**Kick-off: six-axis desktop robot arm with a parallel gripper**

We sell teaching and lab equipment from a catalogue. Schools and university labs want an arm that students can program, lead through a task and repair, without an industrial robot's price or weight. We plan 300 a year. Direct cost should stay under €1,500, with no large spend before the first sale.

**Work**
- Reach: at least 650 mm from the shoulder axis to the finger tips.
- Payload: 1.5 kg at the finger tips in short lifts, up to 500 mm out from the shoulder axis.
- Base swing at least ±130°; each wrist axis at least ±80°.
- Every arm axis reaches 180°/s empty.
- Return to a taught point within 0.5 mm, 500 mm out.

**Gripper**
- 45 mm travel for each jaw, opened or closed within 1 s.
- 70 N a jaw anywhere on the fingers; 150 N a jaw for parts held at their roots.

**Bench and handling**
- One person carries it: 5.5 kg at most.
- Its mounting face covers no more than 160 x 230 mm and takes M6 screws through the bench.
- Dry rooms, 10 to 35 °C.

**Power and control**
- 24 V DC from the lab's supply, 240 W at most.
- Commands come over CAN from an outside computer.
- A latching stop switch on the bench must cut every drive.
- If power fails while the arm is parked, it must settle without harm and without anyone latching it.
- Students will snag the leads: a 30 N tug must not unplug one.

A lab technician should be able to replace any drive with hand tools. Processes and suppliers are open.

# The design

## What the joints must hold

The worst case is an arm held out level. Counting the printed pieces as solid, I estimate 1.3 kg at 0.13 m from the shoulder, 0.85 kg at 0.42 m, 0.9 kg at 0.58 m and 0.9 kg at 0.67 m. That is 1.65 kg m, or 16 N m with an empty hand. The payload at 500 mm adds 1.5 × 9.81 × 0.5 = 7.4 N m.

| Axis | Needed | Motor, rated / peak |
|---|---|---|
| J1 base | 1.3 kg m² to swing | 9 / 27 N m |
| J2 shoulder | 24 N m | 9 / 27 N m |
| J3 elbow | 15 N m | 9 / 27 N m |
| J4 wrist pitch | 5.9 N m | 3 / 7 N m |
| J5 wrist yaw | 3.4 N m | 3 / 7 N m |
| J6 roll | 0.7 N m, part 45 mm off centre | 3 / 7 N m |
| Gripper | 1.2 N m; up to 3 N m for 150 N a jaw | 3 / 7 N m |

J1 needs no holding torque. Its rated 9 N m gives 7 rad/s², so it reaches 180°/s in under half a second. J2 to J5 lift the payload above rated torque, which suits the short lifts asked for and nothing longer.

## Main choices

| Question | Option | Verdict |
|---|---|---|
| Drives | Complete actuator on each joint | Chosen: no belts to stretch, and one unit to swap |
| | Elbow motor at the shoulder, with a belt | Saves 0.37 × 9.81 × 0.264 = 1 N m of 24; adds belt and tensioner |
| | Hobby servos of about 4 N m | A sixth of what J2 needs |
| Links | Two plates tied by a core | Chosen |
| | One plate beside the motors | 40 N acting 30 mm to its side twists a 35 x 3 mm plate about 1° over 136 mm |
| | Tube | Stiff, but needs a machined head at each end |
| Jaws | Pinion and two racks | Chosen: 325° at 720°/s takes 0.45 s |
| | Screw of 2 mm lead | 22 turns, 11 s at the same speed |

Two actuator sizes cover everything: 57 mm with a 40:1 reducer for J1 to J3, and 56 mm with 10:1 for the rest. Both have encoders on motor and output. The links measure 264 and 243 mm, followed by 78, 22 and 160 mm to the tips: 767 mm in line.

## Plates that straddle the motors

Each link is a pair of 3 mm aluminium plates, wide apart at both ends and cranked inward to 20 mm between them. A printed core ties them together and carries the lead. The upper plates are 35 mm deep, so 24 N m gives 24,000 / 1,225 mm³ = 20 MPa. Both upper plates are the same piece, turned round.

At J2, J3 and J4 the output drives one outer plate. A 17 x 26 x 5 bearing behind the motor carries the other, so the output bearing isn't left alone with side loads. The journal slides in that bearing and takes up the fork's width.

Dowels carry torque at the outputs. At J2 the complete upper arm is lowered into the yoke, where a dowel couldn't enter, so a 6.9 mm tongue drops down a 7 mm slot. That play could shift the hand 1.7 mm either way at 500 mm (0.05 / 15 × 500). The tongue is therefore turned against its loaded flanks before the screws are tightened.

## A base whose ties don't lean on plastic

The arm tips the base with about 25 N m. A needle thrust bearing of 33.25 mm mean radius takes the push, 25 / 0.03325 = 750 N, on a milled aluminium seat, while J1's own output bearing holds the hub down. Its maker must still say whether it bears that pull, nearly as large. A ball bearing centres the hub.

The housing and base plate are printed. ABS creeps under screw tension, so the four M4 ties squeeze it by only 0.15 mm before they bottom on aluminium sleeves. Each arm's sleeves are faced to its measured prints. The arm pulls each of the four bench screws with at most about 150 N, on top of a preload that the bare ABS under them lets fade; they need sleeves too, which aren't in the model yet.

## The wrist

J5 stands on a 9 mm shelf between two 5 mm plates and swings a bent bracket that holds J6 by its back. One-sided mounting leaves room for ±90° and lets J6 come off with six screws, two of them in the wrist rest, once its lead from J5 is unplugged. The price is flexibility: about 4 N m on the 50 x 3 mm bracket gives 4,000 / 75 mm³ = 53 MPa at its bend, and half a degree of give or more, some 2 mm or more at the tips.

## Grip force against finger length

At 1.2 N m each rack gets 1.2 / (2 × 0.008) = 75 N, or 70 N after friction. The tips stand 86 mm from the racks, so each carriage sees 6.0 N m of its permitted 7.35. At 150 N the part must lie on the root pads, 39 mm away at most: 5.9 N m. The racks also pull 8 mm off the rail's centre line, which twists each carriage with another 0.6 N m at 70 N and 1.2 N m at 150 N. The driver's limit is raised only for that work.

## Pieces and processes

There are twenty different printed pieces. Moulds at about €3,000 each would add €200 to every arm in the first year, so the cost aim decides for printing. Cut and bent sheet needs no tooling either.

| Pieces | Material | Process and what it asks |
|---|---|---|
| Link plates, yoke, angle bracket | 5052-H32, 3 mm | Laser and brake; 4 mm bend radius, joint holes drilled after bending |
| Bearing seat, elbow and wrist plates, shelf, jaw blocks | 5052-H32 | Milled; related bores in one set-up |
| Hub, spacers, flanges, gripper connectors | 5052-H32 | Turned, then drilled and milled |
| Backing plate | 5052-H32, 3 mm | Laser, drilled and tapped |
| Pinion adapter, racks | 7075-T6 | Turned or milled; rack teeth cut |
| Pinion | C45 | Turned, then hobbed |
| Tie sleeves | 6061-T6 tube | Sawn and faced |
| Thrust shim | Stainless 304 | Laser cut, lapped |
| Base, shoulder rest, cores, handle, J5 cap, lead guide, clamps, fingers, rail bracket | ABS | Printed; layers placed to suit the load |
| Side fillers, link covers, wrist rest | PLA | Printed |
| Finger pads | NBR | Laser cut, glued |
| Bus board | FR4 | Circuit board |

Bought in are the actuators, bearings, 9 mm rail with two carriages, silicone pads, plugs, leads, the relay still to be added to the supply lead, cable ties and fasteners.

## One supply, one chain of leads

A board in the base plate joins 24 V and CAN. It has a 10 A fuse, a breaker still set to 12.5 A, a brake chopper and a transistor that the stop loop turns off, cutting all seven drives. A second contact of the stop switch must open a relay in the supply lead, out on the bench; the relay, to come in the box, isn't in the model yet. Seven four-core leads chain the board and the actuators. Those along the links run inside the cores; cable ties hold moving leads at the base, J2, J3 and J4. At the wrist, screwed saddles hold the plugs.

## Building and repairing it

The base comes first: board, housing, sleeves and J1 with its seat. The picked shim, thrust bearing, hub and yoke follow. The upper arm is built aside and lowered in, and its driven side is tightened first. The forearm follows as a unit, then the wrist with the gripper already on it. The racks centre the rail on the pinion before its screws are tightened. Every drive comes out with hand tools, though reaching J2, J3 or J4 means opening a link.

## Check against the brief

| Target | Verdict |
|---|---|
| Reach 650 mm | Met: 767 mm |
| 1.5 kg at 500 mm | Open until the braked drives are chosen: J2 needs 24 of its 27 N m peak before their added weight; heating to be tested |
| Base ±130°, wrist ±80° | Met: ±150° and ±90° |
| 180°/s empty | Met at rated torque by J1 and J3, 216°/s, and the wrist, 720°/s. Not shown at J2: it needs 16 N m to raise the outstretched arm, above its rating, so its braked drive must be chosen by its speed at that torque, then tested |
| 0.5 mm repeatability | Missed with a 1.5 kg part at a point taught empty, until the angle bracket is stiffened. Under an unchanged load to be tested; one 14-bit count at J2 is 0.19 mm at 500 mm |
| Jaws 45 mm, 1 s | Met: 45.4 mm, 0.45 s at rated speed |
| 70 and 150 N | Neither is shown with a margin: at 70 N bending and twist add up to 6.6 of the carriage's 7.35 N m, and a 1.5 kg part hanging along the rail would bring them to 7.3. At 150 N they reach 7.1 even without it. Longer carriages, and a rail to suit, must come before the tests |
| 5.5 kg | Open until the braked drives are chosen: 4.7 kg without brakes, which may add 0.8 kg at most |
| 160 x 230 mm, M6 | Met: 140 x 200 mm, four 6.6 mm holes |
| 24 V, 240 W | Missed as modelled: the board's breaker trips at 12.5 A, which lets 300 W through. It must be set to 240 / 24 = 10 A. The outside controller must keep below 10 A, with the brakes' current counted in; a trip in a hard move would let the arm sink, so such moves are to be tested |
| CAN, stop switch | The board has sockets for both; the cut-off is to be tested. Its one transistor can fail shorted, so the missing relay must be added, out on the bench, as the board's bay is too low for one |
| Parked power loss | Without brakes, rest pads catch both links, and the wrist sinks 5° onto its rest; impact to be tested |
| 30 N tug | To be tested; nothing holds the leads from the bench at the board, so a clamp must be added there |
| Led through a task by hand | To be tested: the controller must carry the arm's weight, and the force to turn the 40:1 drives by hand isn't known |
| 10 to 35 °C, dry | To be tested warm; the PLA wrist rest sits behind J6 |
| Drive replaced with hand tools | Met: screws hold each drive; a replacement needs new dowels, at J1 to J4 a new cable tie, and at J1 a newly picked and lapped shim |
| €1,500 | Not costed; served by printing, sheet plates, and two motor sizes; brakes will add to it |

Weak spots, all still open:
- Stretched out, even the empty arm exceeds J2's rated torque, so that pose must be brief: how long J2 bears it has to be measured and set in the controller. The payload at full reach would take 27.5 N m, above J2's peak, so the controller must bar it.
- Without brakes the arm sinks from any raised pose when power or the stop switch cuts the drives, and the jaws can let go. J2 to J5 and the gripper need spring-applied brakes with a hand release. The sealed actuators give no way to their motor shafts, so these five must become drives with brakes built in, which are still to be found.
- The controller must keep the links off the bench. At 205° of shoulder travel the elbow axis is only 140 − 264 × sin 25° = 28 mm up. A fixed stop must end J2's travel while a hand still fits under the elbow; its angle, the low poses lost and its footing have to be worked out, as the yoke's floor ends 15 mm in front of the shoulder axis, where J2's peak torque alone would press with 27 / 0.015 = 1,800 N.
- The angle bracket gives under load, so the tips sag with a heavy part: 1.5 kg makes 3 of the 4 N m at its bend, so some 1.5 mm or more, against the 0.5 mm allowed, at a point taught empty. A rib or thicker sheet has to be worked out.

Needs are still missed: the model that follows lacks the brakes, J2's stop, the relay, the breaker's 10 A setting, the longer carriages and their rail, the stiffer angle bracket, the clamp for the bench leads and the bench screws' sleeves. All come before its release, and with the braked drives each joint's load, speed and room between the plates, the mass, the current and the cost must be worked out again.

design.py (build123d, millimetres) builds the pieces and their assembly, and ends with product, the parts list, where each made piece names the folder of its shop programs. Its other words: bodies: what moves as one, the first standing still; joins: how the copies of a body hold; joints: a tree, each at 0 in the pose drawn; stops: copies that meet at the end of a range; couples: gears, screws, belts and cables; cables: drawn only; order: each copy with the way it comes from, and how far; show: about six seconds of the product at work; stands: false if it is held, hung or bolted down; mounted: what a wall, door or bench holds; yearly: how many are made in a year; spec: the ratings, loads, sizes and flows of such a product; drives: what moves each axis; tools: tool points with their payload. Part 1 of 3:

FILE: design.py
"""Six-axis desktop arm with a parallel gripper, driven by seven 24 V CAN actuators."""

import math

from build123d import *


# ---------------------------------------------------------------- axes and pose
SHOULDER_FORWARD, SHOULDER_HEIGHT = 20, 140
UPPER_LENGTH = 264
FORE_LENGTH, FORE_OFFSET = 243, 54
WRIST_LENGTH = 78
ROLL_FORWARD, ROLL_DROP = 22, 2.5  # J5 to the face of J6; J6 below J4
TOOL_LENGTH = 160  # face of J6 to the finger tips
SHOULDER_POSE, ELBOW_POSE = 35.5, 20  # opened from where the links lie parallel
ELBOW_REST = 0.4  # folded
BASE_SWING, ARM_SWING, WRIST_SWING, GRIP_TURN = 150, 220, 90, 325

# ---------------------------------------------------------------- fasteners and fits
M3, M3_PITCH, M3_CORE, M3_CLEAR, M3_SINK, M3_BORE = 3, 0.5, 2.5, 3.4, 6.7, 6
M4, M4_PITCH, M4_CORE, M4_BORE = 4, 0.7, 3.3, 13
M4_WASHER = (4.3, 12, 1)  # ISO 7093
TAPPER_D, TAPPER_LENGTH, TAPPER_HEAD, TAPPER_PITCH, TAPPER_PILOT = 3, 12, 5.6, 1.2, 2.4
PILOT_DEPTH = 11
DRILL_RUN = 2  # a blind tapped hole is drilled so much deeper than its thread
REAM_STOCK, REAM_RUN = 0.2, 0.6  # a blind reamed hole is drilled so much smaller and deeper
DOWEL_D, DOWEL_SLIP, DOWEL_SET, DOWEL_SEAT = 4, 4.02, 5, 3  # its depth in an output, and that of its blind hole in a link
DOWEL_LENGTHS = {1: 22, 2: 8, 3: 12, 4: 12, 5: 12, 6: 8, 7: 8}  # through hub or spacer into the link; at J2 a tongue carries on
HOUSING_PRESS, JOURNAL_SLIP, PLUG_PRESS = 0.01, 0.01, 0.02  # bearing bores M7, journals g6, plugs in their sockets
EDGE = 0.4  # lead-in and edge chamfer
BORE_STOCK = 3  # a pilot bore is cut so much too small in the flat, and opened with its screw holes after bending
PLAY = 0.2  # round printed pieces
SHEET, CRANK_ANGLE = 3, 45
BEND_RADIUS = 4  # the least that 3 mm 5052-H32 takes

# ---------------------------------------------------------------- actuators (front face at z = 0, sockets toward +-x)
LARGE_D, LARGE_LENGTH, LARGE_CLOCK = 57, 57, 0  # DM-J4340P, 40:1
SMALL_D, SMALL_LENGTH, SMALL_CLOCK = 56, 46, 30  # DM-J4310, 10:1
FRONT_PCD, REAR_PCD, REAR_CLOCK, OUTPUT_PCD = 50, 38, 45, 27
DOWEL_PCD, DOWEL_CLOCK = 24, 30
OUTPUT_D, OUTPUT_PROUD, OUTPUT_DEPTH = 34, 1, 12
CASE_THREAD, CASE_HOLE = 6, 6.5
FRONT_RELIEF_D, REAR_RELIEF_D, RELIEF, REAR_BOSS_D = 41, 22, 0.6, 45
CASE_SEAM, REAR_SEAM, NOTCH_WIDTH, NOTCH_LENGTH, NOTCH_DEPTH = 5.5, 12, 4.4, 3.5, 3
SIDE_SCREW_AT, SIDE_SCREW_D, SIDE_SCREW_ANGLES = 22, 2.6, (-100, -80, 80, 100)
SOCKET_FROM_REAR, SOCKET_WIDTH, SOCKET_HEIGHT, SOCKET_DEPTH, SOCKET_KEY = 8.5, 14, 5, 6, 1.5  # XT30 (2+2)
PORT_WIDTH, PORT_HEIGHT, PORT_DEPTH = 7, 3.5, 4  # 1.25 mm service port
PLUG_OUT, PLUG_WIDTH, PLUG_HEIGHT = 7.5, 16, 7
BOOT_D, BOOT_OUT, BOOT_LENGTH = 7, 3.6, 20
LEAD_D, SLEEVED_D = 4, 5
CASE_STRAP, CASE_STRAP_AT, STRAP_HEAD_ANGLE, LEAD_OUT = (3.6, 1.2), 21.5, 40, 2.1  # ties each moving lead to its actuator

# ---------------------------------------------------------------- two-sided joint of J2, J3 and J4
CENTRE_HOLE, LINK_BORE, LINK_END_R = 14, 36, 29
FRONT_SPACER = 4.5
KEY_WIDTH, KEY_HEIGHT, KEY_PLAY = 7, 1.1, 0.1  # tongue of the shoulder spacer
KEYWAY_DEPTH, KEYWAY_END, KEYWAY_R = 1.3, 14.5, 20  # its slot in the yoke, whose run-out stops the arm just under its place
REAR_SPACER, REAR_SPACER_D, HEAD_SCALLOP = 3, 56, 8
REAR_BEARING = (17, 26, 5)  # 6803: bore, outside, width
FLANGE_D, FLANGE_FLOAT = 33, 0.5  # the journal slides in its bearing and so takes up the width of the fork
OUTER_GAP = OUTPUT_PROUD + FRONT_SPACER  # inner face of a link plate to that of the plate outside it
UPPER_INNER = (LARGE_LENGTH + REAR_SPACER) / 2
FORE_INNER = (SMALL_LENGTH + REAR_SPACER) / 2
UPPER_OUTER, FORE_OUTER = UPPER_INNER + SHEET, FORE_INNER + SHEET
YOKE_INNER, WRIST_INNER = UPPER_INNER + OUTER_GAP, FORE_INNER + OUTER_GAP
CHEEK = 5  # thickness of the elbow and wrist plates

# ---------------------------------------------------------------- base
PLATE_X, PLATE_Y, PLATE_HEIGHT, PLATE_R, PLATE_SKIN = 140, 200, 14, 6, 2.5
PLATE_POCKETS = [(-45, 70, 38, 48), (-45, -70, 38, 48), (32, -70, 60, 48), (-55, 0, 18, 84)]  # x, y, sizes
PLATE_POCKET_DEPTH = 10
BENCH_HOLE, BENCH_PCD, BENCH_ANGLES = 6.6, 120, (20, 103)  # for four M6 with ISO 7093 washers, in solid parts of the plate
BASE_SIDE, BASE_R, HOUSING_TOP = 90, 30, 76.5
HOUSING_WALL, HOUSING_CORNER, HOUSING_ROOF, TIE_RIB, RIB_GAP = 5, 20, 6, 12, 0.5
ANCHOR_AT, ANCHOR_SIZE, ANCHOR_BAR, STRAP = (41, 42.5), (8, 6), 2, (2.5, 1)  # for a cable tie in the rear slot
SLOTS = [(180, 24, 48), (90, 15, 48), (270, 15, 48), (0, 24, 48)]  # direction, width, top
SLOT_R, PANEL_WIDTH, PANEL_TOP, PANEL_DEPTH = 4, 27, 40, 1
TIE_PITCH, TIE_LENGTH, TIE_SEAT = 63, 75, 7.6
SLEEVE_D, SLEEVE_WALL, SLEEVE_ROOM, SLEEVE_FROM = 7, 1, 8, TIE_SEAT + M4_WASHER[2]  # the sleeves take the preload of the ties and key the housing to the plate
SLEEVE_SQUEEZE = 0.15  # the ties squeeze plate and housing so much before their washers meet the sleeves
SEAT_TOP = 83
J1_FACE, SEAT_LIP_D, DISH_D, DISH = 69, 41, 84, 4
COLLAR_D, COLLAR, COLLAR_BORE = 62, 2.5, LARGE_D + 0.03  # centres the seat on the case of J1
BASE_BEARING = (35, 44, 5)  # 6707
THRUST_BORE, THRUST_D, THRUST_CAGE, THRUST_WASHER = 55, 78, 3, 1  # AXK 5578 between two AS 5578
THRUST_SHIM = 0.5  # picked from 0.2 to 0.8 in steps of 0.05 and lapped, so that the hub bears on the needles within 0.02
YOKE_BOTTOM = 84.7
HUB_FLANGE_D, HUB_FLANGE = 77.6, 3.6  # backs the upper thrust washer, keeps the yoke's screws off it, and shuts the recess of the seat
THRUST_FLOOR = YOKE_BOTTOM - HUB_FLANGE - THRUST_CAGE - 2 * THRUST_WASHER - THRUST_SHIM
HUB_HEAD_D, HUB_GAP, HUB_FILLET = 38.5, 0.3, 3.5
HUB_STEP_D, HUB_STEP = THRUST_BORE - PLAY, 1.4  # centres the upper thrust washer
STOP_RADII, STOP_ANGLE, HUB_LUG_ANGLE = (22.5, 27.2), 12, 14  # half angles; stop and lug meet at +-154
STOP_TOP = YOKE_BOTTOM - HUB_FLANGE - HUB_STEP - HUB_GAP
BOARD_X, BOARD_Y, BOARD_THICK, BOARD_AT = 54, 54, 1.6, (41, 69.5, 3.6)
BOARD_HOLES = [(x, y) for x in (-23, 23) for y in (-23.5, 23.5)]
BOARD_BOSS_D, BOARD_SCREW_D, BOARD_SCREW_LENGTH, BOARD_PILOT, BOARD_CLEAR = 6.5, 2.2, 9.5, 1.7, 2.7
BOARD_PLUG_ROOM, BOARD_POWER_AT, BOARD_CAN_AT, LEAD_WAY, PLUG_WELL = 16, -13, 0, 14, (-30, 20, 18)
BAY_COVER, BAY_BOSS_D, BAY_HEAD_D, BAY_SCREW_SEAT = 1.2, 7, 4.6, 2.2
BAY_EAR_PCD, BAY_EAR_ANGLES = 70, (110, 270)

# ---------------------------------------------------------------- shoulder yoke
YOKE_LENGTH, YOKE_R = 70, 27.5
YOKE_SCREW = (21.5, -28)  # two screws hold the foot of the driven leg down on the hub's flange against the torque of J2
REST_FRONT, REST_TOP, REST_REAR_TOP, REST_REAR_FOOT, REST_SCREW = 10, 105, 26, 32, (19, 100)
REST_TUNNEL, PAD_SIZE, PAD_AT = 12, (9, 56, 2), 20.5
FOOT_ALONG, FOOT_ACROSS = (37.5, 45), (19, 26)  # feet of the upper arm, which stand on the pad when it is folded

# ---------------------------------------------------------------- links (x along, y up, z across)
WAIST = 13  # outer face of the cranked middle of all four link plates
UPPER_TOP, UPPER_BOTTOM, UPPER_CRANK = 26.5, -8.5, 64
UPPER_HEEL, UPPER_INSTEP, LINK_CORNER = 46, 56, 5
UPPER_SCREWS = [(42.5, 17.5), (42.5, -7.5)]
UPPER_SIDE_SCREWS = [(97, 9), (132, 9), (167, 9)]
UPPER_ROUND, UPPER_CORE_END, UPPER_CORE_HEEL, UPPER_CORE_TOP = 5, 35, -28, 26
CORE_NOTCH, CORE_NOTCH_WIDTHS = 6, (32, 16)
ELBOW_PAD, ELBOW_PAD_AT = (9, 9, 3), (40, 25)  # one under the heel of each forearm plate
BAR_AT, BAR_PITCH, BAR_COUNT, BAR_LENGTH, BAR_WIDTH, BAR_ANGLE, EMBOSS = (81, 8), 6, 5, 12.5, 3.2, 48, 1
COVER_WALL = 2
UPPER_COVER = [(92, -13), (196, -13), (196, 18.5), (122, 18.5, 8)]
UPPER_WINDOWS = [(123, 1.5, 13, 7), (134, 9, 13, -7), (143.5, 1.5, 10, 5), (152.5, 7, 10, -5), (161.5, 1.5, 10, 5), (171, 4.5, 7, -3)]  # x, base line, width, height
UPPER_COVER_SCREWS = [(115, 21), (170, 21)]
FORE_ROOT, FORE_ROOT_R, FORE_TOP, FORE_BOTTOM = -31, 21, 75, 43
FORE_CRANKS = (-190, -54)
FORE_HEEL, FORE_INSTEP = (-223, 28.5), -203
FORE_SCREWS = [(-200, 67.5), (-200, 48)]
FORE_SIDE_SCREWS = [(-162, 59), (-122, 59), (-82, 59)]
ROOT_PCD, ROOT_BOSS_D, ROOT_PILOT_D, ROOT_PILOT = 28, 40, 18, 2
ROOT_DOWEL_LENGTH, ROOT_DOWEL_SET, DOWEL_TIGHT = 8, 5.2, 3.98  # two dowels pressed into the near elbow plate carry the torque of J3 into the forearm
FORE_SIDE_END, FORE_ROUNDS = -66, (8, 4)
FORE_CORE_ENDS, FORE_CORE_R, FORE_TIE_AT = (-209, -14), 12, -22
NAME_PANEL = (-186, -131, 49.5, 65.5)
FORE_COVER = [(-114, 50.5, 6), (-66, 50.5), (-66, 79), (-145, 79)]
FORE_WINDOWS = [(-115.5, 60.5, 9.5, -5), (-106, 55.5, 9.5, 5), (-98, 60.5, 9.5, -5), (-87, 55.5, 12.5, 7), (-76.5, 62.5, 12.5, -7)]
FORE_COVER_SCREWS = [(-128, 17), (-76, 17)]
TROUGH, TROUGH_WALL, PLUG_ROOM = 8, 11, 9  # way of the leads in the centre fillers
ELBOW_R, EAR_TIP, EAR_HEEL, EAR_NECK = 21.5, (20.5, 73.5, 2), (6, 55, 4), (0.5, 47.5, -3.5)
HANDLE_SCREWS, HANDLE_R = [(4, 59), (15.5, 70.5), (4, 70.5)], 4.2

# ---------------------------------------------------------------- wrist
WRIST_R, WRIST_CLOCK = 26, 30
WRIST_CORNERS = [(-11, 49, 4), (-69, 51.5, 1.5), (-59.5, 38, 1.5), (-43.5, 33, -3.5), (-24, 7, -3.5), (-32.5, 2, 1.5)]
SHELF_BOTTOM, SHELF_TOP, SHELF_REAR, SHELF_NOSE, SHELF_NOSE_R = 36, 45, 53, 32, 41
SHELF_SCREWS, SHELF_SCREW_HEIGHT, SHELF_THREAD = (28, 38, 48), 41, 8  # behind J5
SHELF_CORNER = 7
SHELF_NOTCH, SHELF_NOTCH_FRONT = 13, 30
J5_FACE = 38.5
BRACKET_R = 25
DOWEL_SLOT = 4.5  # the second dowel of J5 lies in a radial slot, which takes the torque and leaves the pitch free
BRACKET_TOP = J5_FACE - OUTER_GAP
BRACKET_LEG = SMALL_LENGTH - ROLL_FORWARD  # inner face of the leg, behind J5
BAND_D, BAND_LENGTH, SADDLE_LENGTH, SADDLE_LUG, SADDLE_FROM = 63, 12, 4, 6, 21
BAND_SETBACK, LUG_BEVEL = 1.5, 3  # clear of the bend of the angle bracket, and of the plug in J4
LUG_REACH, LUG_WIDTH, LUG_SCREW, LUG_BOSS_R = 38, 21, (31, 12.5), 4
PINCH_ANGLE, PINCH_AT, PINCH_SLIT, PINCH_EARS = 131, 34.5, 1, (3.5, 8)  # a screw draws each band shut on its case
WINDOW_WIDTH, WINDOW_HEIGHT, WINDOW_FROM, WINDOW_FLARE = 20, 4.5, 25.5, 15
CAP_LID, CAP_SEAM = 3, 6
GUIDE_WIDTH, GUIDE_FOOT, GUIDE_FOOT_FRONT, GUIDE_SCREW = 36, 7, 30, (45, 14)
WRIST_REST = [(30, 0), (30, 1.5), (-14, 8), (-25, 8), (-36.5, 0), (-36.5, -6), (-22, -6), (-22, 0)]  # up, behind the leg
WRIST_REST_TIP, WRIST_REST_WAIST, WRIST_REST_SCREW, WRIST_REST_SEAT = 10, -14, (8, -5), 3

# ---------------------------------------------------------------- gripper (x along the rail, y up, z forward of its actuator)
COUPLER_D, COUPLER_LENGTH, CUP_D, CUP_FLOOR, CUP_GAP = 49, 7, 57, 3, 0.5
RADIAL_AT, RADIAL_COUNT, RADIAL_THREAD, RADIAL_SINK = 4.5, 3, 5, 0.2
GRIP_FORWARD = OUTPUT_PROUD + COUPLER_LENGTH + CUP_FLOOR + SMALL_LENGTH
RAIL_LENGTH, RAIL_WIDTH, RAIL_HEIGHT, RAIL_PITCH, RAIL_SINK, RAIL_SEAT = 170, 9, 6.5, 20, 3.5, 22  # MGN9
RAIL_SCREWS = (-80, -60, -40, 40, 60, 80)
CARRIAGE, CARRIAGE_TOP, CARRIAGE_HOLES, CARRIAGE_AT = (28.9, 20, 8), 10, (10, 15), 20.5  # MGN9C
CARRIAGE_STEEL, CARRIAGE_THREAD, CARRIAGE_PLAY, END_SCREW = 18.9, 3, 0.2, (2.8, 0.8)
BAR_HALF, DISC_R, DISC_BLEND, DISC_TOP = 5, 29, 14, 11
HORN_WIDTH, HORN_FROM, HORN_TO, HORN_CROWN, HORN_NECK = 30, 24, 33, 1.2, 14
CAP_THICK, CAP_HEIGHT, CAP_LENGTH = 7, 20, 30
MODULE, TEETH, SHIFT, BACKLASH, PRESSURE_ANGLE = 1, 16, 0.3, 0.06, 20
PITCH_R = MODULE * TEETH / 2
ADAPTER_DISC, SHAFT_D, SHAFT_FLAT, SHAFT_PLAY = 4, 6, 2.5, 0.02
TONGUE, TONGUE_DEPTH, TONGUE_PLAY, SET_SCREW_AT = 7, 2, 0.1, 5  # the bore centres the pinion, the tongue drives it, the set screw keeps it on
PINION_HUB_D, PINION_HUB, PINION_FACE, PINION_ROOM = 13, 8, 7.5, 21
RACK_FROM, RACK_THICK, RACK_BACK, RACK_LENGTH, RACK_PLAY = 14, 6, 18, 88, 0.3
RACK_LINE = PITCH_R + SHIFT * MODULE
RACK_SCREWS, RACK_PINS = ([(x, 13.8) for x in row] for row in ((13.5, 22), (8.5, 27)))
RACK_SCREW_SEAT, PIN_D, PIN_SLIP, PIN_LENGTH = 4, 3, 3.02, 10
JAW_INNER, JAW_OUTER, JAW_HALF, JAW_WEB, JAW_SHORT_LEG = 5, 30.5, 18, 7, 14.5
JAW_TOP = RAIL_SEAT + CARRIAGE_TOP + JAW_WEB
JAW_TRAVEL = math.radians(GRIP_TURN) * PITCH_R
FINGER_LENGTH = TOOL_LENGTH - GRIP_FORWARD - JAW_TOP
FINGER_FOOT, FINGER_WIDTH, FINGER_KNEE, FINGER_NOSE, FINGER_TIP = 6.6, 31, (12, 18), (11, 57), 1.2
FINGER_POCKET, RIB_WIDTH, RIB_TOP, RIB_ANGLE, RIB_FIRST, RIB_PITCH, RIB_COUNT, RIB_END, RIB_MARGIN = 22, 1.6, 12.4, 40, 46, 4.2, 6, 21, 2.6
ROOT_PAD, TIP_PAD, GRIP_PAD, FINGER_FACE = (7.5, 17), (20, 52), 1, 0.4  # the rubber pads stand so far out of the face


# ================================================================ drawing helpers
def polar(diameter, count, start=0):
    """Points evenly spaced on a circle."""
    angles = [math.radians(start + 360 * k / count) for k in range(count)]
    return [(diameter / 2 * math.cos(a), diameter / 2 * math.sin(a)) for a in angles]


def shifted(points, x=0, y=0):
    return [(px + x, py + y) for px, py in points]


def both_ends(points, length):
    return [*points, *[(length - x, y) for x, y in points]]


def both_sides(points):
    return [*points, *[(x, -y) for x, y in points]]


def rounded(corners):
    """A face from corners (x, y) or (x, y, radius)."""
    with BuildSketch() as face:
        Polygon(*[corner[:2] for corner in corners], align=None)
        for x, y, *radius in corners:
            if radius:
                fillet(face.vertices().sort_by_distance((x, y, 0))[0], radius[0])
    return face.sketch


def belt(wheels):
    """The face inside a belt laid anticlockwise round circles (x, y, radius); a negative radius is a hollow."""
    runs = []
    for (ax, ay, ar), (bx, by, br) in zip(wheels, wheels[1:] + wheels[:1]):
        heading = math.atan2(by - ay, bx - ax) + math.asin((ar - br) / math.hypot(bx - ax, by - ay))
        side = Vector(math.sin(heading), -math.cos(heading))
        runs.append((Vector(ax, ay) + side * ar, Vector(bx, by) + side * br))
    with BuildSketch() as face:
        with BuildLine():
            for (start, end), (following, _) in zip(runs, runs[1:] + runs[:1]):
                Line(start, end)
                if (following - end).length > 1e-6:
                    TangentArc(end, following, tangent=end - start)
        make_face()
    return face.sketch


def prism(face, start, end, plane=Plane.XY, mode=Mode.ADD):
    """Extrudes a face between two heights above a plane."""
    extrude(plane.offset(start) * face, amount=end - start, dir=plane.z_dir, mode=mode)


def disc(diameter, start, end, at=((0, 0),), plane=Plane.XY, mode=Mode.ADD):
    with Locations(*[plane.offset((start + end) / 2) * Pos(*point) for point in at]):
        Cylinder(diameter / 2, abs(end - start), mode=mode)


def bore(diameter, start, end, at=((0, 0),), plane=Plane.XY):
    disc(diameter, start, end, at, plane, Mode.SUBTRACT)


def block(x, y, z, mode=Mode.ADD):
    """A box between pairs of coordinates."""
    with Locations(tuple(sum(span) / 2 for span in (x, y, z))):
        Box(*(abs(b - a) for a, b in (x, y, z)), mode=mode)


def sunk(face, depth, at, head=M3_SINK, plane=Plane.XY, below=False):
    """Countersunk clearance holes, from above or from below the given height."""
    turn = Rot(180, 0, 0) if below else Rot(0, 0, 0)
    with Locations(*[plane.offset(face) * Pos(*point) * turn for point in at]):
        CounterSinkHole(M3_CLEAR / 2, head / 2, depth, counter_sink_angle=90)


def tapped(plane, at, thread):
    """Blind M3 holes into the face that the plane lies on."""
    bore(M3, -thread, 0, at, plane)
    bore(M3_CORE, -thread - DRILL_RUN, 0, at, plane)


def reamed(face, at, diameter, depth):
    """Blind dowel holes, upward from the given height."""
    bore(diameter, face, face + depth, at)
    bore(round(diameter - REAM_STOCK, 1), face, face + depth + REAM_RUN, at)


def turned(profile):
    """Revolves (diameter, z) corners about Z."""
    revolve(Plane.XZ * rounded([(d / 2, z) for d, z in profile]), Axis.Z)


def tube_profile(inside, outside, start, end, edge=EDGE):
    return [(inside + 2 * edge, start), (outside - 2 * edge, start), (outside, start + edge), (outside, end - edge),
            (outside - 2 * edge, end), (inside + 2 * edge, end), (inside, end - edge), (inside, start + edge)]


def sector(radius, half_angle, direction):
    """A slice of a circle about the origin."""
    with BuildSketch() as face:
        with BuildLine():
            rim = CenterArc((0, 0), radius, direction - half_angle, 2 * half_angle)
            Polyline(rim @ 1, (0, 0), rim @ 0)
        make_face()
    return face.sketch


def far_side(part):
    with BuildPart() as twin:
        add(part.mirror(Plane.XY))
    return twin.part


OUTPUT_HOLES = polar(OUTPUT_PCD, 6)
DOWEL_HOLES = polar(DOWEL_PCD, 2, DOWEL_CLOCK)
REAR_HOLES = polar(REAR_PCD, 4, REAR_CLOCK)
LARGE_HOLES, SMALL_HOLES = polar(FRONT_PCD, 6, LARGE_CLOCK), polar(FRONT_PCD, 6, SMALL_CLOCK)
TIE_HOLES = [(x * TIE_PITCH / 2, y * TIE_PITCH / 2) for x, y in ((1, 1), (-1, 1), (-1, -1), (1, -1))]
BENCH_HOLES = both_sides([polar(BENCH_PCD, 1, angle)[0] for angle in BENCH_ANGLES])
YOKE_SCREWS = [YOKE_SCREW, (-YOKE_SCREW[0], YOKE_SCREW[1])]
BAY_EARS = [polar(BAY_EAR_PCD, 1, angle)[0] for angle in BAY_EAR_ANGLES]
BOARD_BOSSES = shifted(BOARD_HOLES, *BOARD_AT[:2])
ROOT_HOLES = shifted(polar(ROOT_PCD, 4), FORE_ROOT, FORE_OFFSET)
ROOT_SCREWS = shifted(polar(ROOT_PCD, 4, 45)[:2], FORE_ROOT, FORE_OFFSET)
ROOT_DOWELS = shifted(polar(ROOT_PCD, 4, 45)[2:], FORE_ROOT, FORE_OFFSET)
WRIST_HOLES, WRIST_DOWELS = polar(OUTPUT_PCD, 6, WRIST_CLOCK), polar(DOWEL_PCD, 2, DOWEL_CLOCK + WRIST_CLOCK)
BRACKET_DOWELS = polar(DOWEL_PCD, 2, -DOWEL_CLOCK)
SHELF_HOLES = [(x - WRIST_LENGTH, SHELF_SCREW_HEIGHT) for x in SHELF_SCREWS]
LUG_HOLES = both_sides([LUG_SCREW, (-LUG_SCREW[0], LUG_SCREW[1])])
WRIST_REST_HOLES = [WRIST_REST_SCREW, (-WRIST_REST_SCREW[0], WRIST_REST_SCREW[1])]
JAW_HOLES = both_sides([(CARRIAGE_AT + way * CARRIAGE_HOLES[0] / 2, CARRIAGE_HOLES[1] / 2) for way in (-1, 1)])
RAIL_HOLES = [(x, 0) for x in RAIL_SCREWS]
GRIP_HOLES = polar(FRONT_PCD, 6, SMALL_CLOCK + 90)
RADIAL_ANGLES = [90 + 360 * k / RADIAL_COUNT for k in range(RADIAL_COUNT)]


def radial(angle, diameter, z):
    """The plane that touches a cylinder about Z, facing outward."""
    out = Vector(math.cos(math.radians(angle)), math.sin(math.radians(angle)), 0)
    return Plane(out * diameter / 2 + Vector(0, 0, z), x_dir=(0, 0, 1), z_dir=out)


# ================================================================ bought parts
def socket_face(grow=0):
    """The keyed outline of an XT30 (2+2) plug."""
    w, h = SOCKET_WIDTH / 2 + grow, SOCKET_HEIGHT / 2 + grow
    return rounded([(-w, -h), (w - SOCKET_KEY, -h), (w, SOCKET_KEY - h), (w, h - SOCKET_KEY), (w - SOCKET_KEY, h), (-w, h)])


def actuator_case(diameter, length, clock):
    # A sealed unit as sold: motor, planetary reducer, output bearing, encoders and driver stay undrawn
    radius, socket = diameter / 2, SOCKET_FROM_REAR - length
    seams = [corner for z in (-CASE_SEAM, REAR_SEAM - length) for corner in ((diameter, z + 0.2), (diameter - 0.4, z), (diameter, z - 0.2))]
    with BuildPart() as case:
        turned([(0, -OUTPUT_DEPTH), (OUTPUT_D + 0.1, -OUTPUT_DEPTH), (OUTPUT_D + 0.1, -RELIEF), (FRONT_RELIEF_D, -RELIEF), (FRONT_RELIEF_D, 0),
                (diameter - 2 * EDGE, 0), (diameter, -EDGE), *seams,
                (diameter, RELIEF + EDGE - length), (diameter - 2 * EDGE, RELIEF - length), (REAR_BOSS_D, RELIEF - length), (REAR_BOSS_D, -length),
                (REAR_RELIEF_D, -length), (REAR_RELIEF_D, RELIEF - length), (0, RELIEF - length)])
        with PolarLocations(radius, 6, clock + 30), Locations((0, 0, -NOTCH_LENGTH / 2)):
            Box(2 * NOTCH_DEPTH, NOTCH_WIDTH, NOTCH_LENGTH, mode=Mode.SUBTRACT)
        disc(3, -NOTCH_LENGTH, -NOTCH_LENGTH / 2, polar(diameter - 3.4, 6, clock + 30))  # heads of the case screws
        bore(M3, -CASE_HOLE, 0, polar(FRONT_PCD, 6, clock))
        bore(M3, -length, CASE_HOLE - length, REAR_HOLES)
        for way in (1, -1):
            prism(socket_face(), radius - SOCKET_DEPTH, radius + 1, Plane((0, 0, socket), (0, way, 0), (way, 0, 0)), Mode.SUBTRACT)
        for angle in SIDE_SCREW_ANGLES:  # sunk cross-head screws of the driver cover
            skin = radial(angle, diameter, SIDE_SCREW_AT - length)
            bore(SIDE_SCREW_D + 0.6, -0.6, 1, plane=skin)
            disc(SIDE_SCREW_D, -0.6, -0.1, plane=skin)
            with Locations(skin, skin * Rot(0, 0, 90)):
                Box(0.7 * SIDE_SCREW_D, 0.4, 1, mode=Mode.SUBTRACT)
        block((-PORT_WIDTH / 2, PORT_WIDTH / 2), (radius - PORT_DEPTH, radius), (socket - PORT_HEIGHT, socket), Mode.SUBTRACT)
    return case.part


def make_large_case():
    return actuator_case(LARGE_D, LARGE_LENGTH, LARGE_CLOCK)


def make_small_case():
    return actuator_case(SMALL_D, SMALL_LENGTH, SMALL_CLOCK)


def make_output():
    with BuildPart() as output:
        turned([(0, -OUTPUT_DEPTH), (OUTPUT_D, -OUTPUT_DEPTH), (OUTPUT_D, OUTPUT_PROUD - EDGE), (OUTPUT_D - 2 * EDGE, OUTPUT_PROUD), (0, OUTPUT_PROUD)])
        bore(M3, OUTPUT_PROUD - CASE_HOLE, OUTPUT_PROUD, OUTPUT_HOLES)
        bore(DOWEL_D, OUTPUT_PROUD - DOWEL_SET, OUTPUT_PROUD, DOWEL_HOLES)
    return output.part


def make_plug(boot=0):
    """Angled XT30 (2+2) plug; the origin lies on the actuator's skin, the lead leaves along +z."""
    with BuildPart() as plug:
        block((0, PLUG_OUT), (-PLUG_WIDTH / 2, PLUG_WIDTH / 2), (-PLUG_HEIGHT / 2, PLUG_HEIGHT / 2))
        fillet(plug.edges().filter_by(Axis.Z).group_by(Axis.X)[-1], 2)
        prism(socket_face(PLUG_PRESS / 2), -SOCKET_DEPTH, 0, Plane.YZ)
        if boot:
            disc(BOOT_D, 0, boot, [(BOOT_OUT, 0)])
    return plug.part


def make_ring(inside, outside, width, edge=0.3):
    with BuildPart() as ring:
        turned(tube_profile(inside, outside, 0, width, edge))
    return ring.part


def make_dowel(d, length):
    """ISO 2338."""
    with BuildPart() as pin:
        disc(d, 0, length)
        chamfer(pin.edges().filter_by(GeomType.CIRCLE), d / 10)
    return pin.part


def hex_socket(across, top, depth):
    with BuildSketch() as hexagon:
        RegularPolygon(across / 2, 6, major_radius=False)
    prism(hexagon.sketch, top - depth, top, mode=Mode.SUBTRACT)


def make_countersunk(length):
    """ISO 10642 M3."""
    with BuildPart() as screw:
        turned([(0, 0), (M3_SINK, 0), (M3, (M3 - M3_SINK) / 2), (M3, 0.3 - length), (M3 - 0.6, -length), (0, -length)])
        hex_socket(2, 0, 1.3)
    return screw.part


def make_cap_screw(d, length):
    """ISO 4762."""
    head, key = {M3: (5.5, 2.5), M4: (7, 3)}[d]
    with BuildPart() as screw:
        turned([(0, d), (head - 0.2 * d, d), (head, 0.9 * d), (head, 0), (d, 0), (d, 0.12 * d - length), (0.76 * d, -length), (0, -length)])
        hex_socket(key, d, 0.55 * d)
    return screw.part


def make_tapper():
    """Countersunk self-tapping screw 3 x 12."""
    with BuildPart() as screw:
        turned([(0, 0), (TAPPER_HEAD, 0), (TAPPER_D, (TAPPER_D - TAPPER_HEAD) / 2), (TAPPER_D, 2.5 - TAPPER_LENGTH), (0.6, -TAPPER_LENGTH), (0, -TAPPER_LENGTH)])
        hex_socket(2, 0, 1.1)
    return screw.part


def make_board_screw():
    """Pan-head tapping screw 2.2 x 9.5."""
    with BuildPart() as screw:
        turned([(0, 1.8), (2.8, 1.8), (4.2, 1), (4.2, 0), (BOARD_SCREW_D, 0), (BOARD_SCREW_D, 1.8 - BOARD_SCREW_LENGTH), (0.5, -BOARD_SCREW_LENGTH), (0, -BOARD_SCREW_LENGTH)])
    return screw.part


def make_set_screw():
    """ISO 4026 M4 x 4."""
    with BuildPart() as screw:
        turned([(0, 0), (M4, 0), (M4, 0.5 - M4), (M4 - 1, -M4), (0, -M4)])
        hex_socket(2, 0, 1.9)
    return screw.part


def make_rail():
    half = RAIL_LENGTH / 2
    holes = [(RAIL_PITCH * k, 0) for k in range(-4, 5)]
    with BuildPart() as rail:
        block((-half, half), (-RAIL_WIDTH / 2, RAIL_WIDTH / 2), (0, RAIL_HEIGHT))
        chamfer(rail.edges().filter_by(Axis.X), 0.3)
        bore(1.6, -half, half, [(way * RAIL_WIDTH / 2, RAIL_HEIGHT - 2) for way in (1, -1)], Plane.YZ)  # raceways
        bore(3.5, 0, RAIL_HEIGHT, holes)
        bore(M3_BORE, RAIL_HEIGHT - RAIL_SINK, RAIL_HEIGHT, holes)
    return rail.part


def make_carriage():
    length, width, height = CARRIAGE
    low, steel, caps = CARRIAGE_TOP - height, CARRIAGE_STEEL / 2, length / 2 - END_SCREW[1]
    with BuildPart() as carriage:
        block((-steel, steel), (-width / 2, width / 2), (low, CARRIAGE_TOP))
        block((-caps, caps), (0.2 - width / 2, width / 2 - 0.2), (low, CARRIAGE_TOP - 0.3))  # end caps
        chamfer(carriage.edges().filter_by(Axis.X).filter_by(lambda edge: edge.center().Z > RAIL_HEIGHT), 0.3)
        disc(END_SCREW[0], -length / 2, length / 2, [(way * CARRIAGE_HOLES[1] / 2, RAIL_HEIGHT) for way in (1, -1)], Plane.YZ)  # and their screws
        block((-length / 2, length / 2), (-RAIL_WIDTH / 2 - 0.04, RAIL_WIDTH / 2 + 0.04), (0, RAIL_HEIGHT + 0.04), Mode.SUBTRACT)
        disc(1.5, -steel, steel, [(way * RAIL_WIDTH / 2, RAIL_HEIGHT - 2) for way in (1, -1)], Plane.YZ)  # rows of balls
        bore(M3, CARRIAGE_TOP - CARRIAGE_THREAD, CARRIAGE_TOP, shifted(JAW_HOLES, -CARRIAGE_AT))
    return carriage.part


def make_pad(size):
    with BuildPart() as pad:
        Box(*size, align=(Align.CENTER, Align.CENTER, Align.MIN))
    return pad.part


def make_cable_tie():
    """Round the anchor bar and the lead under it; z = 0 on top of the bar."""
    (width, thick), half, drop = STRAP, ANCHOR_SIZE[1] / 2, ANCHOR_BAR + 2 * LEAD_OUT
    with BuildPart() as tie:
        with BuildSketch(Plane.YZ):
            with Locations((0, -drop / 2)):
                RectangleRounded(2 * (half + thick), drop + 2 * thick, 1.5 * thick)
                Rectangle(2 * half, drop, mode=Mode.SUBTRACT)
        extrude(amount=width / 2, both=True)
        block((-width, width), (half + thick / 2, half + 4), (-drop, 4 - drop))  # head
    return tie.part


def make_strap(diameter, head_angle):
    """A cable tie round an actuator, and round the lead that lies on it at +x."""
    (width, thick), radius = CASE_STRAP, diameter / 2
    with BuildPart() as strap:
        for grow, mode in ((thick, Mode.ADD), (0, Mode.SUBTRACT)):
            prism(belt([(0, 0, radius + grow), (radius + LEAD_OUT, 0, LEAD_D / 2 + grow)]), -width / 2, width / 2, mode=mode)
        with Locations(radial(head_angle, diameter + thick, 0)):  # head
            Box(6, 5, 4, align=(Align.CENTER, Align.CENTER, Align.MIN))
    return strap.part


# ================================================================ base
def base_outline(inset=0):
    with BuildSketch() as outline:
        RectangleRounded(BASE_SIDE - 2 * inset, BASE_SIDE - 2 * inset, BASE_R - inset)
    return outline.sketch


def plate_outline():
    with BuildSketch() as outline:
        RectangleRounded(PLATE_X, PLATE_Y, PLATE_R)
    return outline.sketch


def well_outline(inset=0):
    """The opening under J1, with room for the plug in its front socket."""
    x, length, width = PLUG_WELL
    with BuildSketch() as outline:
        Circle(LARGE_D / 2 + 1 - inset)
        with Locations((x, 0)):
            RectangleRounded(length - 2 * inset, width - 2 * inset, 4 - inset)
    return outline.sketch


def bay_outline(inset=0):
    """The bay of the bus board, open to the rear, and the way of the first lead from there to the well."""
    x, y, _ = BOARD_AT
    front = x - BOARD_X / 2 - BOARD_PLUG_ROOM + inset
    with BuildSketch() as outline:
        with Locations((front, y)):
            Rectangle(PLATE_X, BOARD_Y + 1 - 2 * inset, align=(Align.MIN, Align.CENTER))
            Rectangle(LEAD_WAY - 2 * inset, y, align=(Align.MIN, Align.MAX))
    return outline.sketch


def ear_outline(inset=0):
    with BuildSketch() as outline:
        for ear in BAY_EARS:
            SlotCenterPoint((ear[0] / 2, ear[1] / 2), ear, BAY_BOSS_D + 1 - 2 * inset)
    return outline.sketch


def make_base_plate():
    roof, board = PLATE_HEIGHT - PLATE_SKIN, BOARD_AT[2]
    with BuildPart() as plate:
        prism(plate_outline(), 0, PLATE_HEIGHT)
        chamfer(plate.edges().group_by(Axis.Z)[-1], 1)
        with BuildSketch():
            for x, y, *size in PLATE_POCKETS:
                with Locations((x, y)):
                    RectangleRounded(*size, 4)
        extrude(amount=PLATE_POCKET_DEPTH, mode=Mode.SUBTRACT)
        prism(bay_outline(), 0, roof, mode=Mode.SUBTRACT)
        prism(well_outline(), 0, PLATE_HEIGHT, mode=Mode.SUBTRACT)
        prism(ear_outline(), 0, board, mode=Mode.SUBTRACT)
        disc(BOARD_BOSS_D, board + BOARD_THICK, roof, BOARD_BOSSES)
        bore(BOARD_PILOT, board, BAY_SCREW_SEAT + BOARD_SCREW_LENGTH + 0.7, BOARD_BOSSES + BAY_EARS)
        bore(SLEEVE_D + PLAY, 0, PLATE_HEIGHT, TIE_HOLES)
        bore(M4_BORE, 0, SLEEVE_FROM, TIE_HOLES)
        bore(BENCH_HOLE, 0, PLATE_HEIGHT, BENCH_HOLES)
    return plate.part


def make_bay_cover():
    """Shuts the bay, the way of the lead and the well toward the bench; its bosses clamp the board."""
    screws = BOARD_BOSSES + BAY_EARS
    with BuildPart() as cover:
        with BuildSketch(Plane.XY.offset(PLAY)):
            add([bay_outline(PLAY), well_outline(PLAY), ear_outline(PLAY)])
            add(plate_outline(), mode=Mode.INTERSECT)
        extrude(amount=BAY_COVER)
        disc(BAY_BOSS_D, PLAY, BOARD_AT[2], screws)
        bore(BAY_HEAD_D, 0, BAY_SCREW_SEAT, screws)
        bore(BOARD_SCREW_D + PLAY, 0, BOARD_AT[2], screws)
    return cover.part


SLEEVE_LENGTH = HOUSING_TOP - SLEEVE_FROM - SLEEVE_SQUEEZE


def make_tie_sleeve():
    with BuildPart() as sleeve:
        disc(SLEEVE_D, 0, SLEEVE_LENGTH)
        bore(SLEEVE_D - 2 * SLEEVE_WALL, 0, SLEEVE_LENGTH)
    return sleeve.part


def arch(width, top):
    """A window with round upper corners that stands on the base plate."""
    return rounded([(-width / 2, 0), (width / 2, 0), (width / 2, top - PLATE_HEIGHT, SLOT_R), (-width / 2, top - PLATE_HEIGHT, SLOT_R)])


def upright(angle):
    """The vertical plane through Z that faces the given direction."""
    return Plane.YZ.rotated((0, 0, angle))


def make_base_housing():
    height, ribs = HOUSING_TOP - PLATE_HEIGHT, LARGE_D / 2 + RIB_GAP
    roof, (x, low), (length, width) = height - HOUSING_ROOF, ANCHOR_AT, ANCHOR_SIZE
    with BuildPart() as housing:
        prism(base_outline(), 0, height)
        for angle in (45, 135, 225, 315):  # sunk panels on the corners
            prism(arch(PANEL_WIDTH, PANEL_TOP), BASE_SIDE / 2, BASE_SIDE, upright(angle), Mode.SUBTRACT)
        prism(base_outline(PANEL_DEPTH), 0, height)
        with BuildSketch() as room:  # round J1, with a rib for each tie screw
            Rectangle(BASE_SIDE - 2 * HOUSING_WALL, BASE_SIDE - 2 * HOUSING_WALL)
            chamfer(room.vertices(), HOUSING_CORNER)
            with PolarLocations(ribs, 4, 45):
                Rectangle(BASE_SIDE, TIE_RIB, align=(Align.MIN, Align.CENTER), mode=Mode.SUBTRACT)
        extrude(amount=roof, mode=Mode.SUBTRACT)
        for angle, *size in SLOTS:
            prism(arch(*size), LARGE_D / 2, BASE_SIDE, upright(angle), Mode.SUBTRACT)
        bar = low + ANCHOR_BAR - PLATE_HEIGHT
        block((x - length / 2, x + length / 2), (-width / 2, width / 2), (bar - ANCHOR_BAR, roof))  # anchor
        block((x - STRAP[0] / 2 - 0.3, x + STRAP[0] / 2 + 0.3), (-width, width), (bar, bar + STRAP[1] + 0.6), Mode.SUBTRACT)
        seat, dish = DISH_D / 2 + PLAY, height - DISH - PLAY
        revolve(Plane.XZ * rounded([(0, dish - seat), (seat, dish), (seat, height - EDGE), (seat + EDGE, height), (0, height)]), Axis.Z, mode=Mode.SUBTRACT)  # its cone leads J1 in
        bore(SLEEVE_D + PLAY, 0, height, TIE_HOLES)
        with BuildSketch(Plane.XY.offset(roof - DISH)), PolarLocations(0, 2, 45, 180):  # opens those holes where they come near the cone
            Rectangle(2 * math.hypot(*TIE_HOLES[0]), SLEEVE_D + PLAY)
        extrude(amount=height, mode=Mode.SUBTRACT)
    return housing.part


def make_bearing_seat():
    """z = 0 on the face of J1."""
    flange, top, floor = HOUSING_TOP - J1_FACE, SEAT_TOP - J1_FACE, THRUST_FLOOR - J1_FACE
    outside, width, dish = BASE_BEARING[1] - HOUSING_PRESS, BASE_BEARING[2], flange - DISH
    with BuildPart() as seat:
        prism(base_outline(), flange, top)
        chamfer(seat.edges().group_by(Axis.Z)[-1], EDGE)
        turned([(COLLAR_BORE + 2 * EDGE, -COLLAR), (COLLAR_D - 2 * EDGE, -COLLAR), (COLLAR_D, EDGE - COLLAR), (COLLAR_D, dish), (DISH_D, dish), (DISH_D, flange),
                (SEAT_LIP_D, flange), (SEAT_LIP_D, width), (outside, width), (outside, EDGE), (outside + 2 * EDGE, 0), (COLLAR_BORE, 0), (COLLAR_BORE, EDGE - COLLAR)])
        bore(SLEEVE_ROOM, 0, flange, TIE_HOLES)
        bore(SEAT_LIP_D, 0, top)
        bore(THRUST_D + PLAY, floor, top)
        sunk(floor, floor, LARGE_HOLES)
        with BuildSketch(Plane.XY.offset(floor)):  # stop of J1
            add(sector(STOP_RADII[1], STOP_ANGLE, 90))
            Circle(STOP_RADII[0], mode=Mode.SUBTRACT)
        extrude(amount=STOP_TOP - THRUST_FLOOR)
        bore(M4, flange, top, TIE_HOLES)
    return seat.part


def shim_outline():
    with BuildSketch() as outline:
        Circle(THRUST_D / 2 - PLAY / 2)
        Circle(THRUST_BORE / 2 + PLAY / 2, mode=Mode.SUBTRACT)
    return outline.sketch


def make_thrust_shim():
    with BuildPart() as shim:
        prism(shim_outline(), 0, THRUST_SHIM)
    return shim.part


HUB_TOP = YOKE_BOTTOM - J1_FACE - OUTPUT_PROUD
HUB_LUG = (THRUST_FLOOR + HUB_GAP - J1_FACE - OUTPUT_PROUD, HUB_TOP - HUB_FLANGE - HUB_STEP)


def hub_head():
    """The hub under its step, with the lug that meets the stop."""
    with BuildSketch() as head:
        add(sector(HUB_STEP_D / 2, HUB_LUG_ANGLE, -90))
        Circle(HUB_HEAD_D / 2)
        fillet([v for v in head.vertices() if v.Y < -1 and math.hypot(v.X, v.Y) < HUB_HEAD_D / 2 + 1], HUB_FILLET)
    return head.sketch


def hub_profile():
    """The journal slips into the 6707 and has no shoulder on it: the needles carry the weight."""
    journal, under = BASE_BEARING[0] - 2 * JOURNAL_SLIP, HUB_TOP - HUB_FLANGE
    return [(CENTRE_HOLE, 0), (journal - 2 * EDGE, 0), (journal, EDGE), (journal, HUB_LUG[0]), (HUB_STEP_D, HUB_LUG[0]), (HUB_STEP_D, under),
            (HUB_FLANGE_D, under), (HUB_FLANGE_D, HUB_TOP - EDGE), (HUB_FLANGE_D - 2 * EDGE, HUB_TOP), (CENTRE_HOLE, HUB_TOP)]


def make_hub():
    """z = 0 on the output of J1."""
    with BuildPart() as hub:
        turned(hub_profile())
        with BuildSketch(Plane.XY.offset(HUB_LUG[0])):  # way of the stop
            Circle(HUB_FLANGE_D / 2)
            add(hub_head(), mode=Mode.SUBTRACT)
        extrude(amount=HUB_LUG[1] - HUB_LUG[0], mode=Mode.SUBTRACT)
        bore(M3_CLEAR, 0, HUB_TOP, OUTPUT_HOLES)
        bore(DOWEL_SLIP, 0, HUB_TOP, DOWEL_HOLES)
        bore(M3, HUB_TOP - HUB_FLANGE, HUB_TOP, YOKE_SCREWS)
    return hub.part


def make_bus_board():
    with BuildPart() as board:
        with BuildSketch():
            Rectangle(BOARD_X, BOARD_Y)
        extrude(amount=BOARD_THICK)
        bore(BOARD_CLEAR, 0, BOARD_THICK, BOARD_HOLES)
    return board.part


# ================================================================ shoulder
YOKE_AXIS = (-SHOULDER_FORWARD, SHOULDER_HEIGHT - YOKE_BOTTOM)
YOKE_REST_HOLE = (REST_SCREW[0], REST_SCREW[1] - YOKE_BOTTOM)

def yoke_cheek():
    """One leg of the yoke above its bend."""
    foot = BEND_RADIUS + SHEET
    return belt([(-YOKE_LENGTH / 2, foot, 0), (YOKE_LENGTH / 2, foot, 0), (*YOKE_AXIS, YOKE_R)])


KEYWAY_PATH = [(KEYWAY_R - YOKE_INNER - KEYWAY_DEPTH, YOKE_AXIS[1] + up) for up in (YOKE_R + KEYWAY_R, -KEYWAY_END)]  # of the cutter's axis


def make_yoke():
    """z = 0 on its underside."""
    inner, outer, foot = YOKE_INNER, YOKE_INNER + SHEET, BEND_RADIUS + SHEET
    with BuildPart() as yoke:
        with BuildSketch(Plane.YZ):
            add(rounded([(-outer, 0, foot), (outer, 0, foot), (outer, 2 * foot), (-outer, 2 * foot)]))
            add(rounded([(-inner, SHEET, BEND_RADIUS), (inner, SHEET, BEND_RADIUS), (inner, 2 * foot), (-inner, 2 * foot)]), mode=Mode.SUBTRACT)
            Rectangle(2 * outer, 2 * foot, mode=Mode.INTERSECT)
        extrude(amount=YOKE_LENGTH / 2, both=True)
        for way in (1, -1):
            prism(yoke_cheek(), way * inner, way * outer, Plane.XZ)
            sunk(way * outer, SHEET, shifted(OUTPUT_HOLES, *YOKE_AXIS), plane=Plane.XZ, below=way < 0)
            sunk(way * outer, SHEET, [YOKE_REST_HOLE], TAPPER_HEAD, Plane.XZ, way < 0)
        bore(CENTRE_HOLE, -outer, outer, [YOKE_AXIS], Plane.XZ)
        bore(CENTRE_HOLE, 0, SHEET)
        sunk(SHEET, SHEET, OUTPUT_HOLES + YOKE_SCREWS)
        bore(DOWEL_SLIP, 0, SHEET, DOWEL_HOLES)
        prism(belt([(*end, KEYWAY_R) for end in KEYWAY_PATH]), YOKE_AXIS[0] - KEY_WIDTH / 2, YOKE_AXIS[0] + KEY_WIDTH / 2, Plane.YZ, Mode.SUBTRACT)
    return yoke.part


def make_shoulder_rest():
    """Stands on the floor of the yoke, in the yoke's coordinates."""
    top, half, corner = REST_TOP - YOKE_BOTTOM, YOKE_INNER - PLAY, BEND_RADIUS
    with BuildPart() as rest:
        prism(rounded([(REST_FRONT, SHEET), (REST_REAR_FOOT, SHEET), (REST_REAR_TOP, top), (REST_FRONT, top)]), -half, half, Plane.XZ)
        chamfer(rest.edges().filter_by(Axis.X).group_by(Axis.Z)[0], corner)
        tunnel = REST_TUNNEL / 2
        prism(rounded([(-tunnel, 0), (tunnel, 0), (tunnel, SHEET + REST_TUNNEL, 4), (-tunnel, SHEET + REST_TUNNEL, 4)]), 0, YOKE_LENGTH, Plane.YZ, Mode.SUBTRACT)
        for way in (1, -1):
            bore(TAPPER_PILOT, way * half, way * (half - PILOT_DEPTH), [YOKE_REST_HOLE], Plane.XZ)
    return rest.part


# ================================================================ pieces that the joints share
def front_spacer_profile():
    return tube_profile(CENTRE_HOLE, OUTPUT_D, 0, FRONT_SPACER)


def make_front_spacer():
    with BuildPart() as spacer:
        turned(front_spacer_profile())
        bore(M3_CLEAR, 0, FRONT_SPACER, OUTPUT_HOLES)
        bore(DOWEL_SLIP, 0, FRONT_SPACER, DOWEL_HOLES)
    return spacer.part


KEY_HALF = (KEY_WIDTH - KEY_PLAY) / 2


def shoulder_spacer_profile():
    top = FRONT_SPACER + KEY_HEIGHT
    return [(CENTRE_HOLE + 2 * EDGE, 0), (OUTPUT_D - 2 * EDGE, 0), (OUTPUT_D, EDGE), (OUTPUT_D, FRONT_SPACER - EDGE),
            (OUTPUT_D - 2 * (KEY_HEIGHT + EDGE), top), (CENTRE_HOLE + 2 * EDGE, top), (CENTRE_HOLE, top - EDGE), (CENTRE_HOLE, EDGE)]


def make_shoulder_spacer():
    """Dowelled to the output of J2; its tongue slides down the slot in the yoke, where no dowel could enter."""
    with BuildPart() as spacer:
        turned(shoulder_spacer_profile())
        for way in (1, -1):
            block((way * KEY_HALF, way * OUTPUT_D), (-OUTPUT_D, OUTPUT_D), (FRONT_SPACER, FRONT_SPACER + KEY_HEIGHT), Mode.SUBTRACT)
        bore(M3_CLEAR, 0, FRONT_SPACER, OUTPUT_HOLES)
        bore(DOWEL_SLIP, 0, FRONT_SPACER, DOWEL_HOLES)
    return spacer.part


def rear_spacer_profile():
    seat, width = REAR_BEARING[1] - HOUSING_PRESS, REAR_BEARING[2]
    pilot = LINK_BORE - PLAY
    return [(seat, 0), (REAR_SPACER_D, 0), (REAR_SPACER_D, REAR_SPACER), (pilot, REAR_SPACER), (pilot, width - EDGE),
            (pilot - 2 * EDGE, width), (seat + 2 * EDGE, width), (seat, width - EDGE)]


def make_rear_spacer():
    """z = 0 on the back of the actuator."""
    with BuildPart() as spacer:
        turned(rear_spacer_profile())
        bore(HEAD_SCALLOP, REAR_SPACER, REAR_BEARING[2], REAR_HOLES)
        sunk(REAR_SPACER, REAR_SPACER, REAR_HOLES)
        bore(M3, 0, REAR_SPACER, LARGE_HOLES)
    return spacer.part


def rear_flange_profile():
    journal, under = REAR_BEARING[0] - JOURNAL_SLIP, REAR_BEARING[2] + FLANGE_FLOAT
    top = REAR_SPACER + OUTER_GAP
    return [(CENTRE_HOLE, RELIEF), (journal - 2 * EDGE, RELIEF), (journal, RELIEF + EDGE), (journal, under),
            (FLANGE_D, under), (FLANGE_D, top - EDGE), (FLANGE_D - 2 * EDGE, top), (CENTRE_HOLE, top)]


def make_rear_flange():
    """z = 0 on the back of the actuator."""
    with BuildPart() as flange:
        turned(rear_flange_profile())
        bore(M3, 0, REAR_SPACER + OUTER_GAP, OUTPUT_HOLES)
    return flange.part


# ================================================================ links
CRANK_SKEW = SHEET * math.tan(math.radians(CRANK_ANGLE / 2))  # the inner face turns so much before the outer one
UPPER_CRANKS = (UPPER_CRANK, UPPER_LENGTH - UPPER_CRANK)


def cranked(ends, cranks, outer):
    """Plan of a link plate, whose middle is set in to the waist by four bends."""
    (left, right), (a, b), step = ends, cranks, outer - WAIST
    small, large, skew = BEND_RADIUS, BEND_RADIUS + SHEET, CRANK_SKEW
    return rounded([(left, outer), (a, outer, large), (a + step, WAIST, small), (b - step, WAIST, small), (b, outer, large), (right, outer),
                    (right, outer - SHEET), (b + skew, outer - SHEET, small), (b - step + skew, WAIST - SHEET, large),
                    (a + step - skew, WAIST - SHEET, large), (a - skew, outer - SHEET, small), (left, outer - SHEET)])


def between_plates(ends, cranks, inner):
    """Plan of a centre filler."""
    (left, right), step, waist = ends, inner + SHEET - WAIST, WAIST - SHEET
    a, b = cranks[0] - CRANK_SKEW - PLAY, cranks[1] + CRANK_SKEW + PLAY
    small, large = BEND_RADIUS, BEND_RADIUS + SHEET
    side = [(left, inner), (a, inner, small), (a + step, waist, large), (b - step, waist, large), (b, inner, small), (right, inner)]
    return rounded([*side, *[(x, -z, *r) for x, z, *r in reversed(side)]])


def trough(ends, cranks, inner):
    """Plan of the way for a lead: a bay at each end for its bend, and a groove between them."""
    (left, right), (a, b), bay, groove = ends, cranks, inner - TROUGH_WALL, TROUGH / 2
    side = [(left, bay), (a, bay, 3), (a + bay - groove, groove, 3), (b - bay + groove, groove, 3), (b, bay, 3), (right, bay)]
    return rounded([*side, *[(x, -z, *r) for x, z, *r in reversed(side)]])


def side_section(outer, bottom, top, rounds, grow=0):
    """Section (z, y) across a link over its side fillers."""
    z, low, high = outer + grow, bottom - grow, top + grow
    upper, lower = (r + grow for r in rounds)
    return rounded([(-z, low, lower), (z, low, lower), (z, high, upper), (-z, high, upper)])


def windows(rows):
    with BuildSketch() as triangles:
        for x, base, width, height in rows:
            add(rounded([(x - width / 2, base), (x + width / 2, base), (x, base + height)]))
    return triangles.sketch


ACROSS = Plane.ZY  # sketches (z, y), extruded along -x
ALONG = Plane.XZ  # sketches (x, z), extruded along -y


def upper_outline(length=UPPER_LENGTH, stock=0):
    """The flat blank is longer, and has stock in its bores."""
    foot = [(0, -LINK_END_R), (UPPER_HEEL, -LINK_END_R, LINK_CORNER), (UPPER_INSTEP, UPPER_BOTTOM, LINK_CORNER)]
    with BuildSketch() as outline:
        add(rounded([*foot, *[(length - x, y, *r) for x, y, *r in reversed(foot)], (length, UPPER_TOP), (0, UPPER_TOP)]))
        with Locations((0, 0), (length, 0)):
            Circle(LINK_END_R)
            Circle((LINK_BORE - stock) / 2, mode=Mode.SUBTRACT)
    return outline.sketch


def make_upper_plate():
    """The same from both ends, so that one piece serves both sides."""
    with BuildPart() as plate:
        prism(upper_outline(), 0, UPPER_OUTER)
        prism(cranked((-LINK_END_R - 1, UPPER_LENGTH + LINK_END_R + 1), UPPER_CRANKS, UPPER_OUTER), -LINK_END_R - 1, LINK_END_R + 1, ALONG, Mode.INTERSECT)
        sunk(UPPER_OUTER, SHEET, both_ends(LARGE_HOLES, UPPER_LENGTH))
        sunk(UPPER_OUTER, SHEET, both_ends(UPPER_SCREWS, UPPER_LENGTH), TAPPER_HEAD)
        sunk(WAIST - SHEET, SHEET, UPPER_SIDE_SCREWS, TAPPER_HEAD, below=True)
    return plate.part


def plug_bay(axis, level, way, diameter, length, inner, heights):
    """Room in the end of a centre filler for the plug in an actuator, and for pulling it out into the trough."""
    across, reach = (inner - length + SOCKET_FROM_REAR - PLUG_HEIGHT / 2 - 1, 0), diameter / 2 + PLUG_OUT + 1
    block((axis, axis + way * reach), heights, across, Mode.SUBTRACT)
    block((axis, axis + way * (reach + SOCKET_DEPTH)), (level - PLUG_ROOM, level + PLUG_ROOM), across, Mode.SUBTRACT)
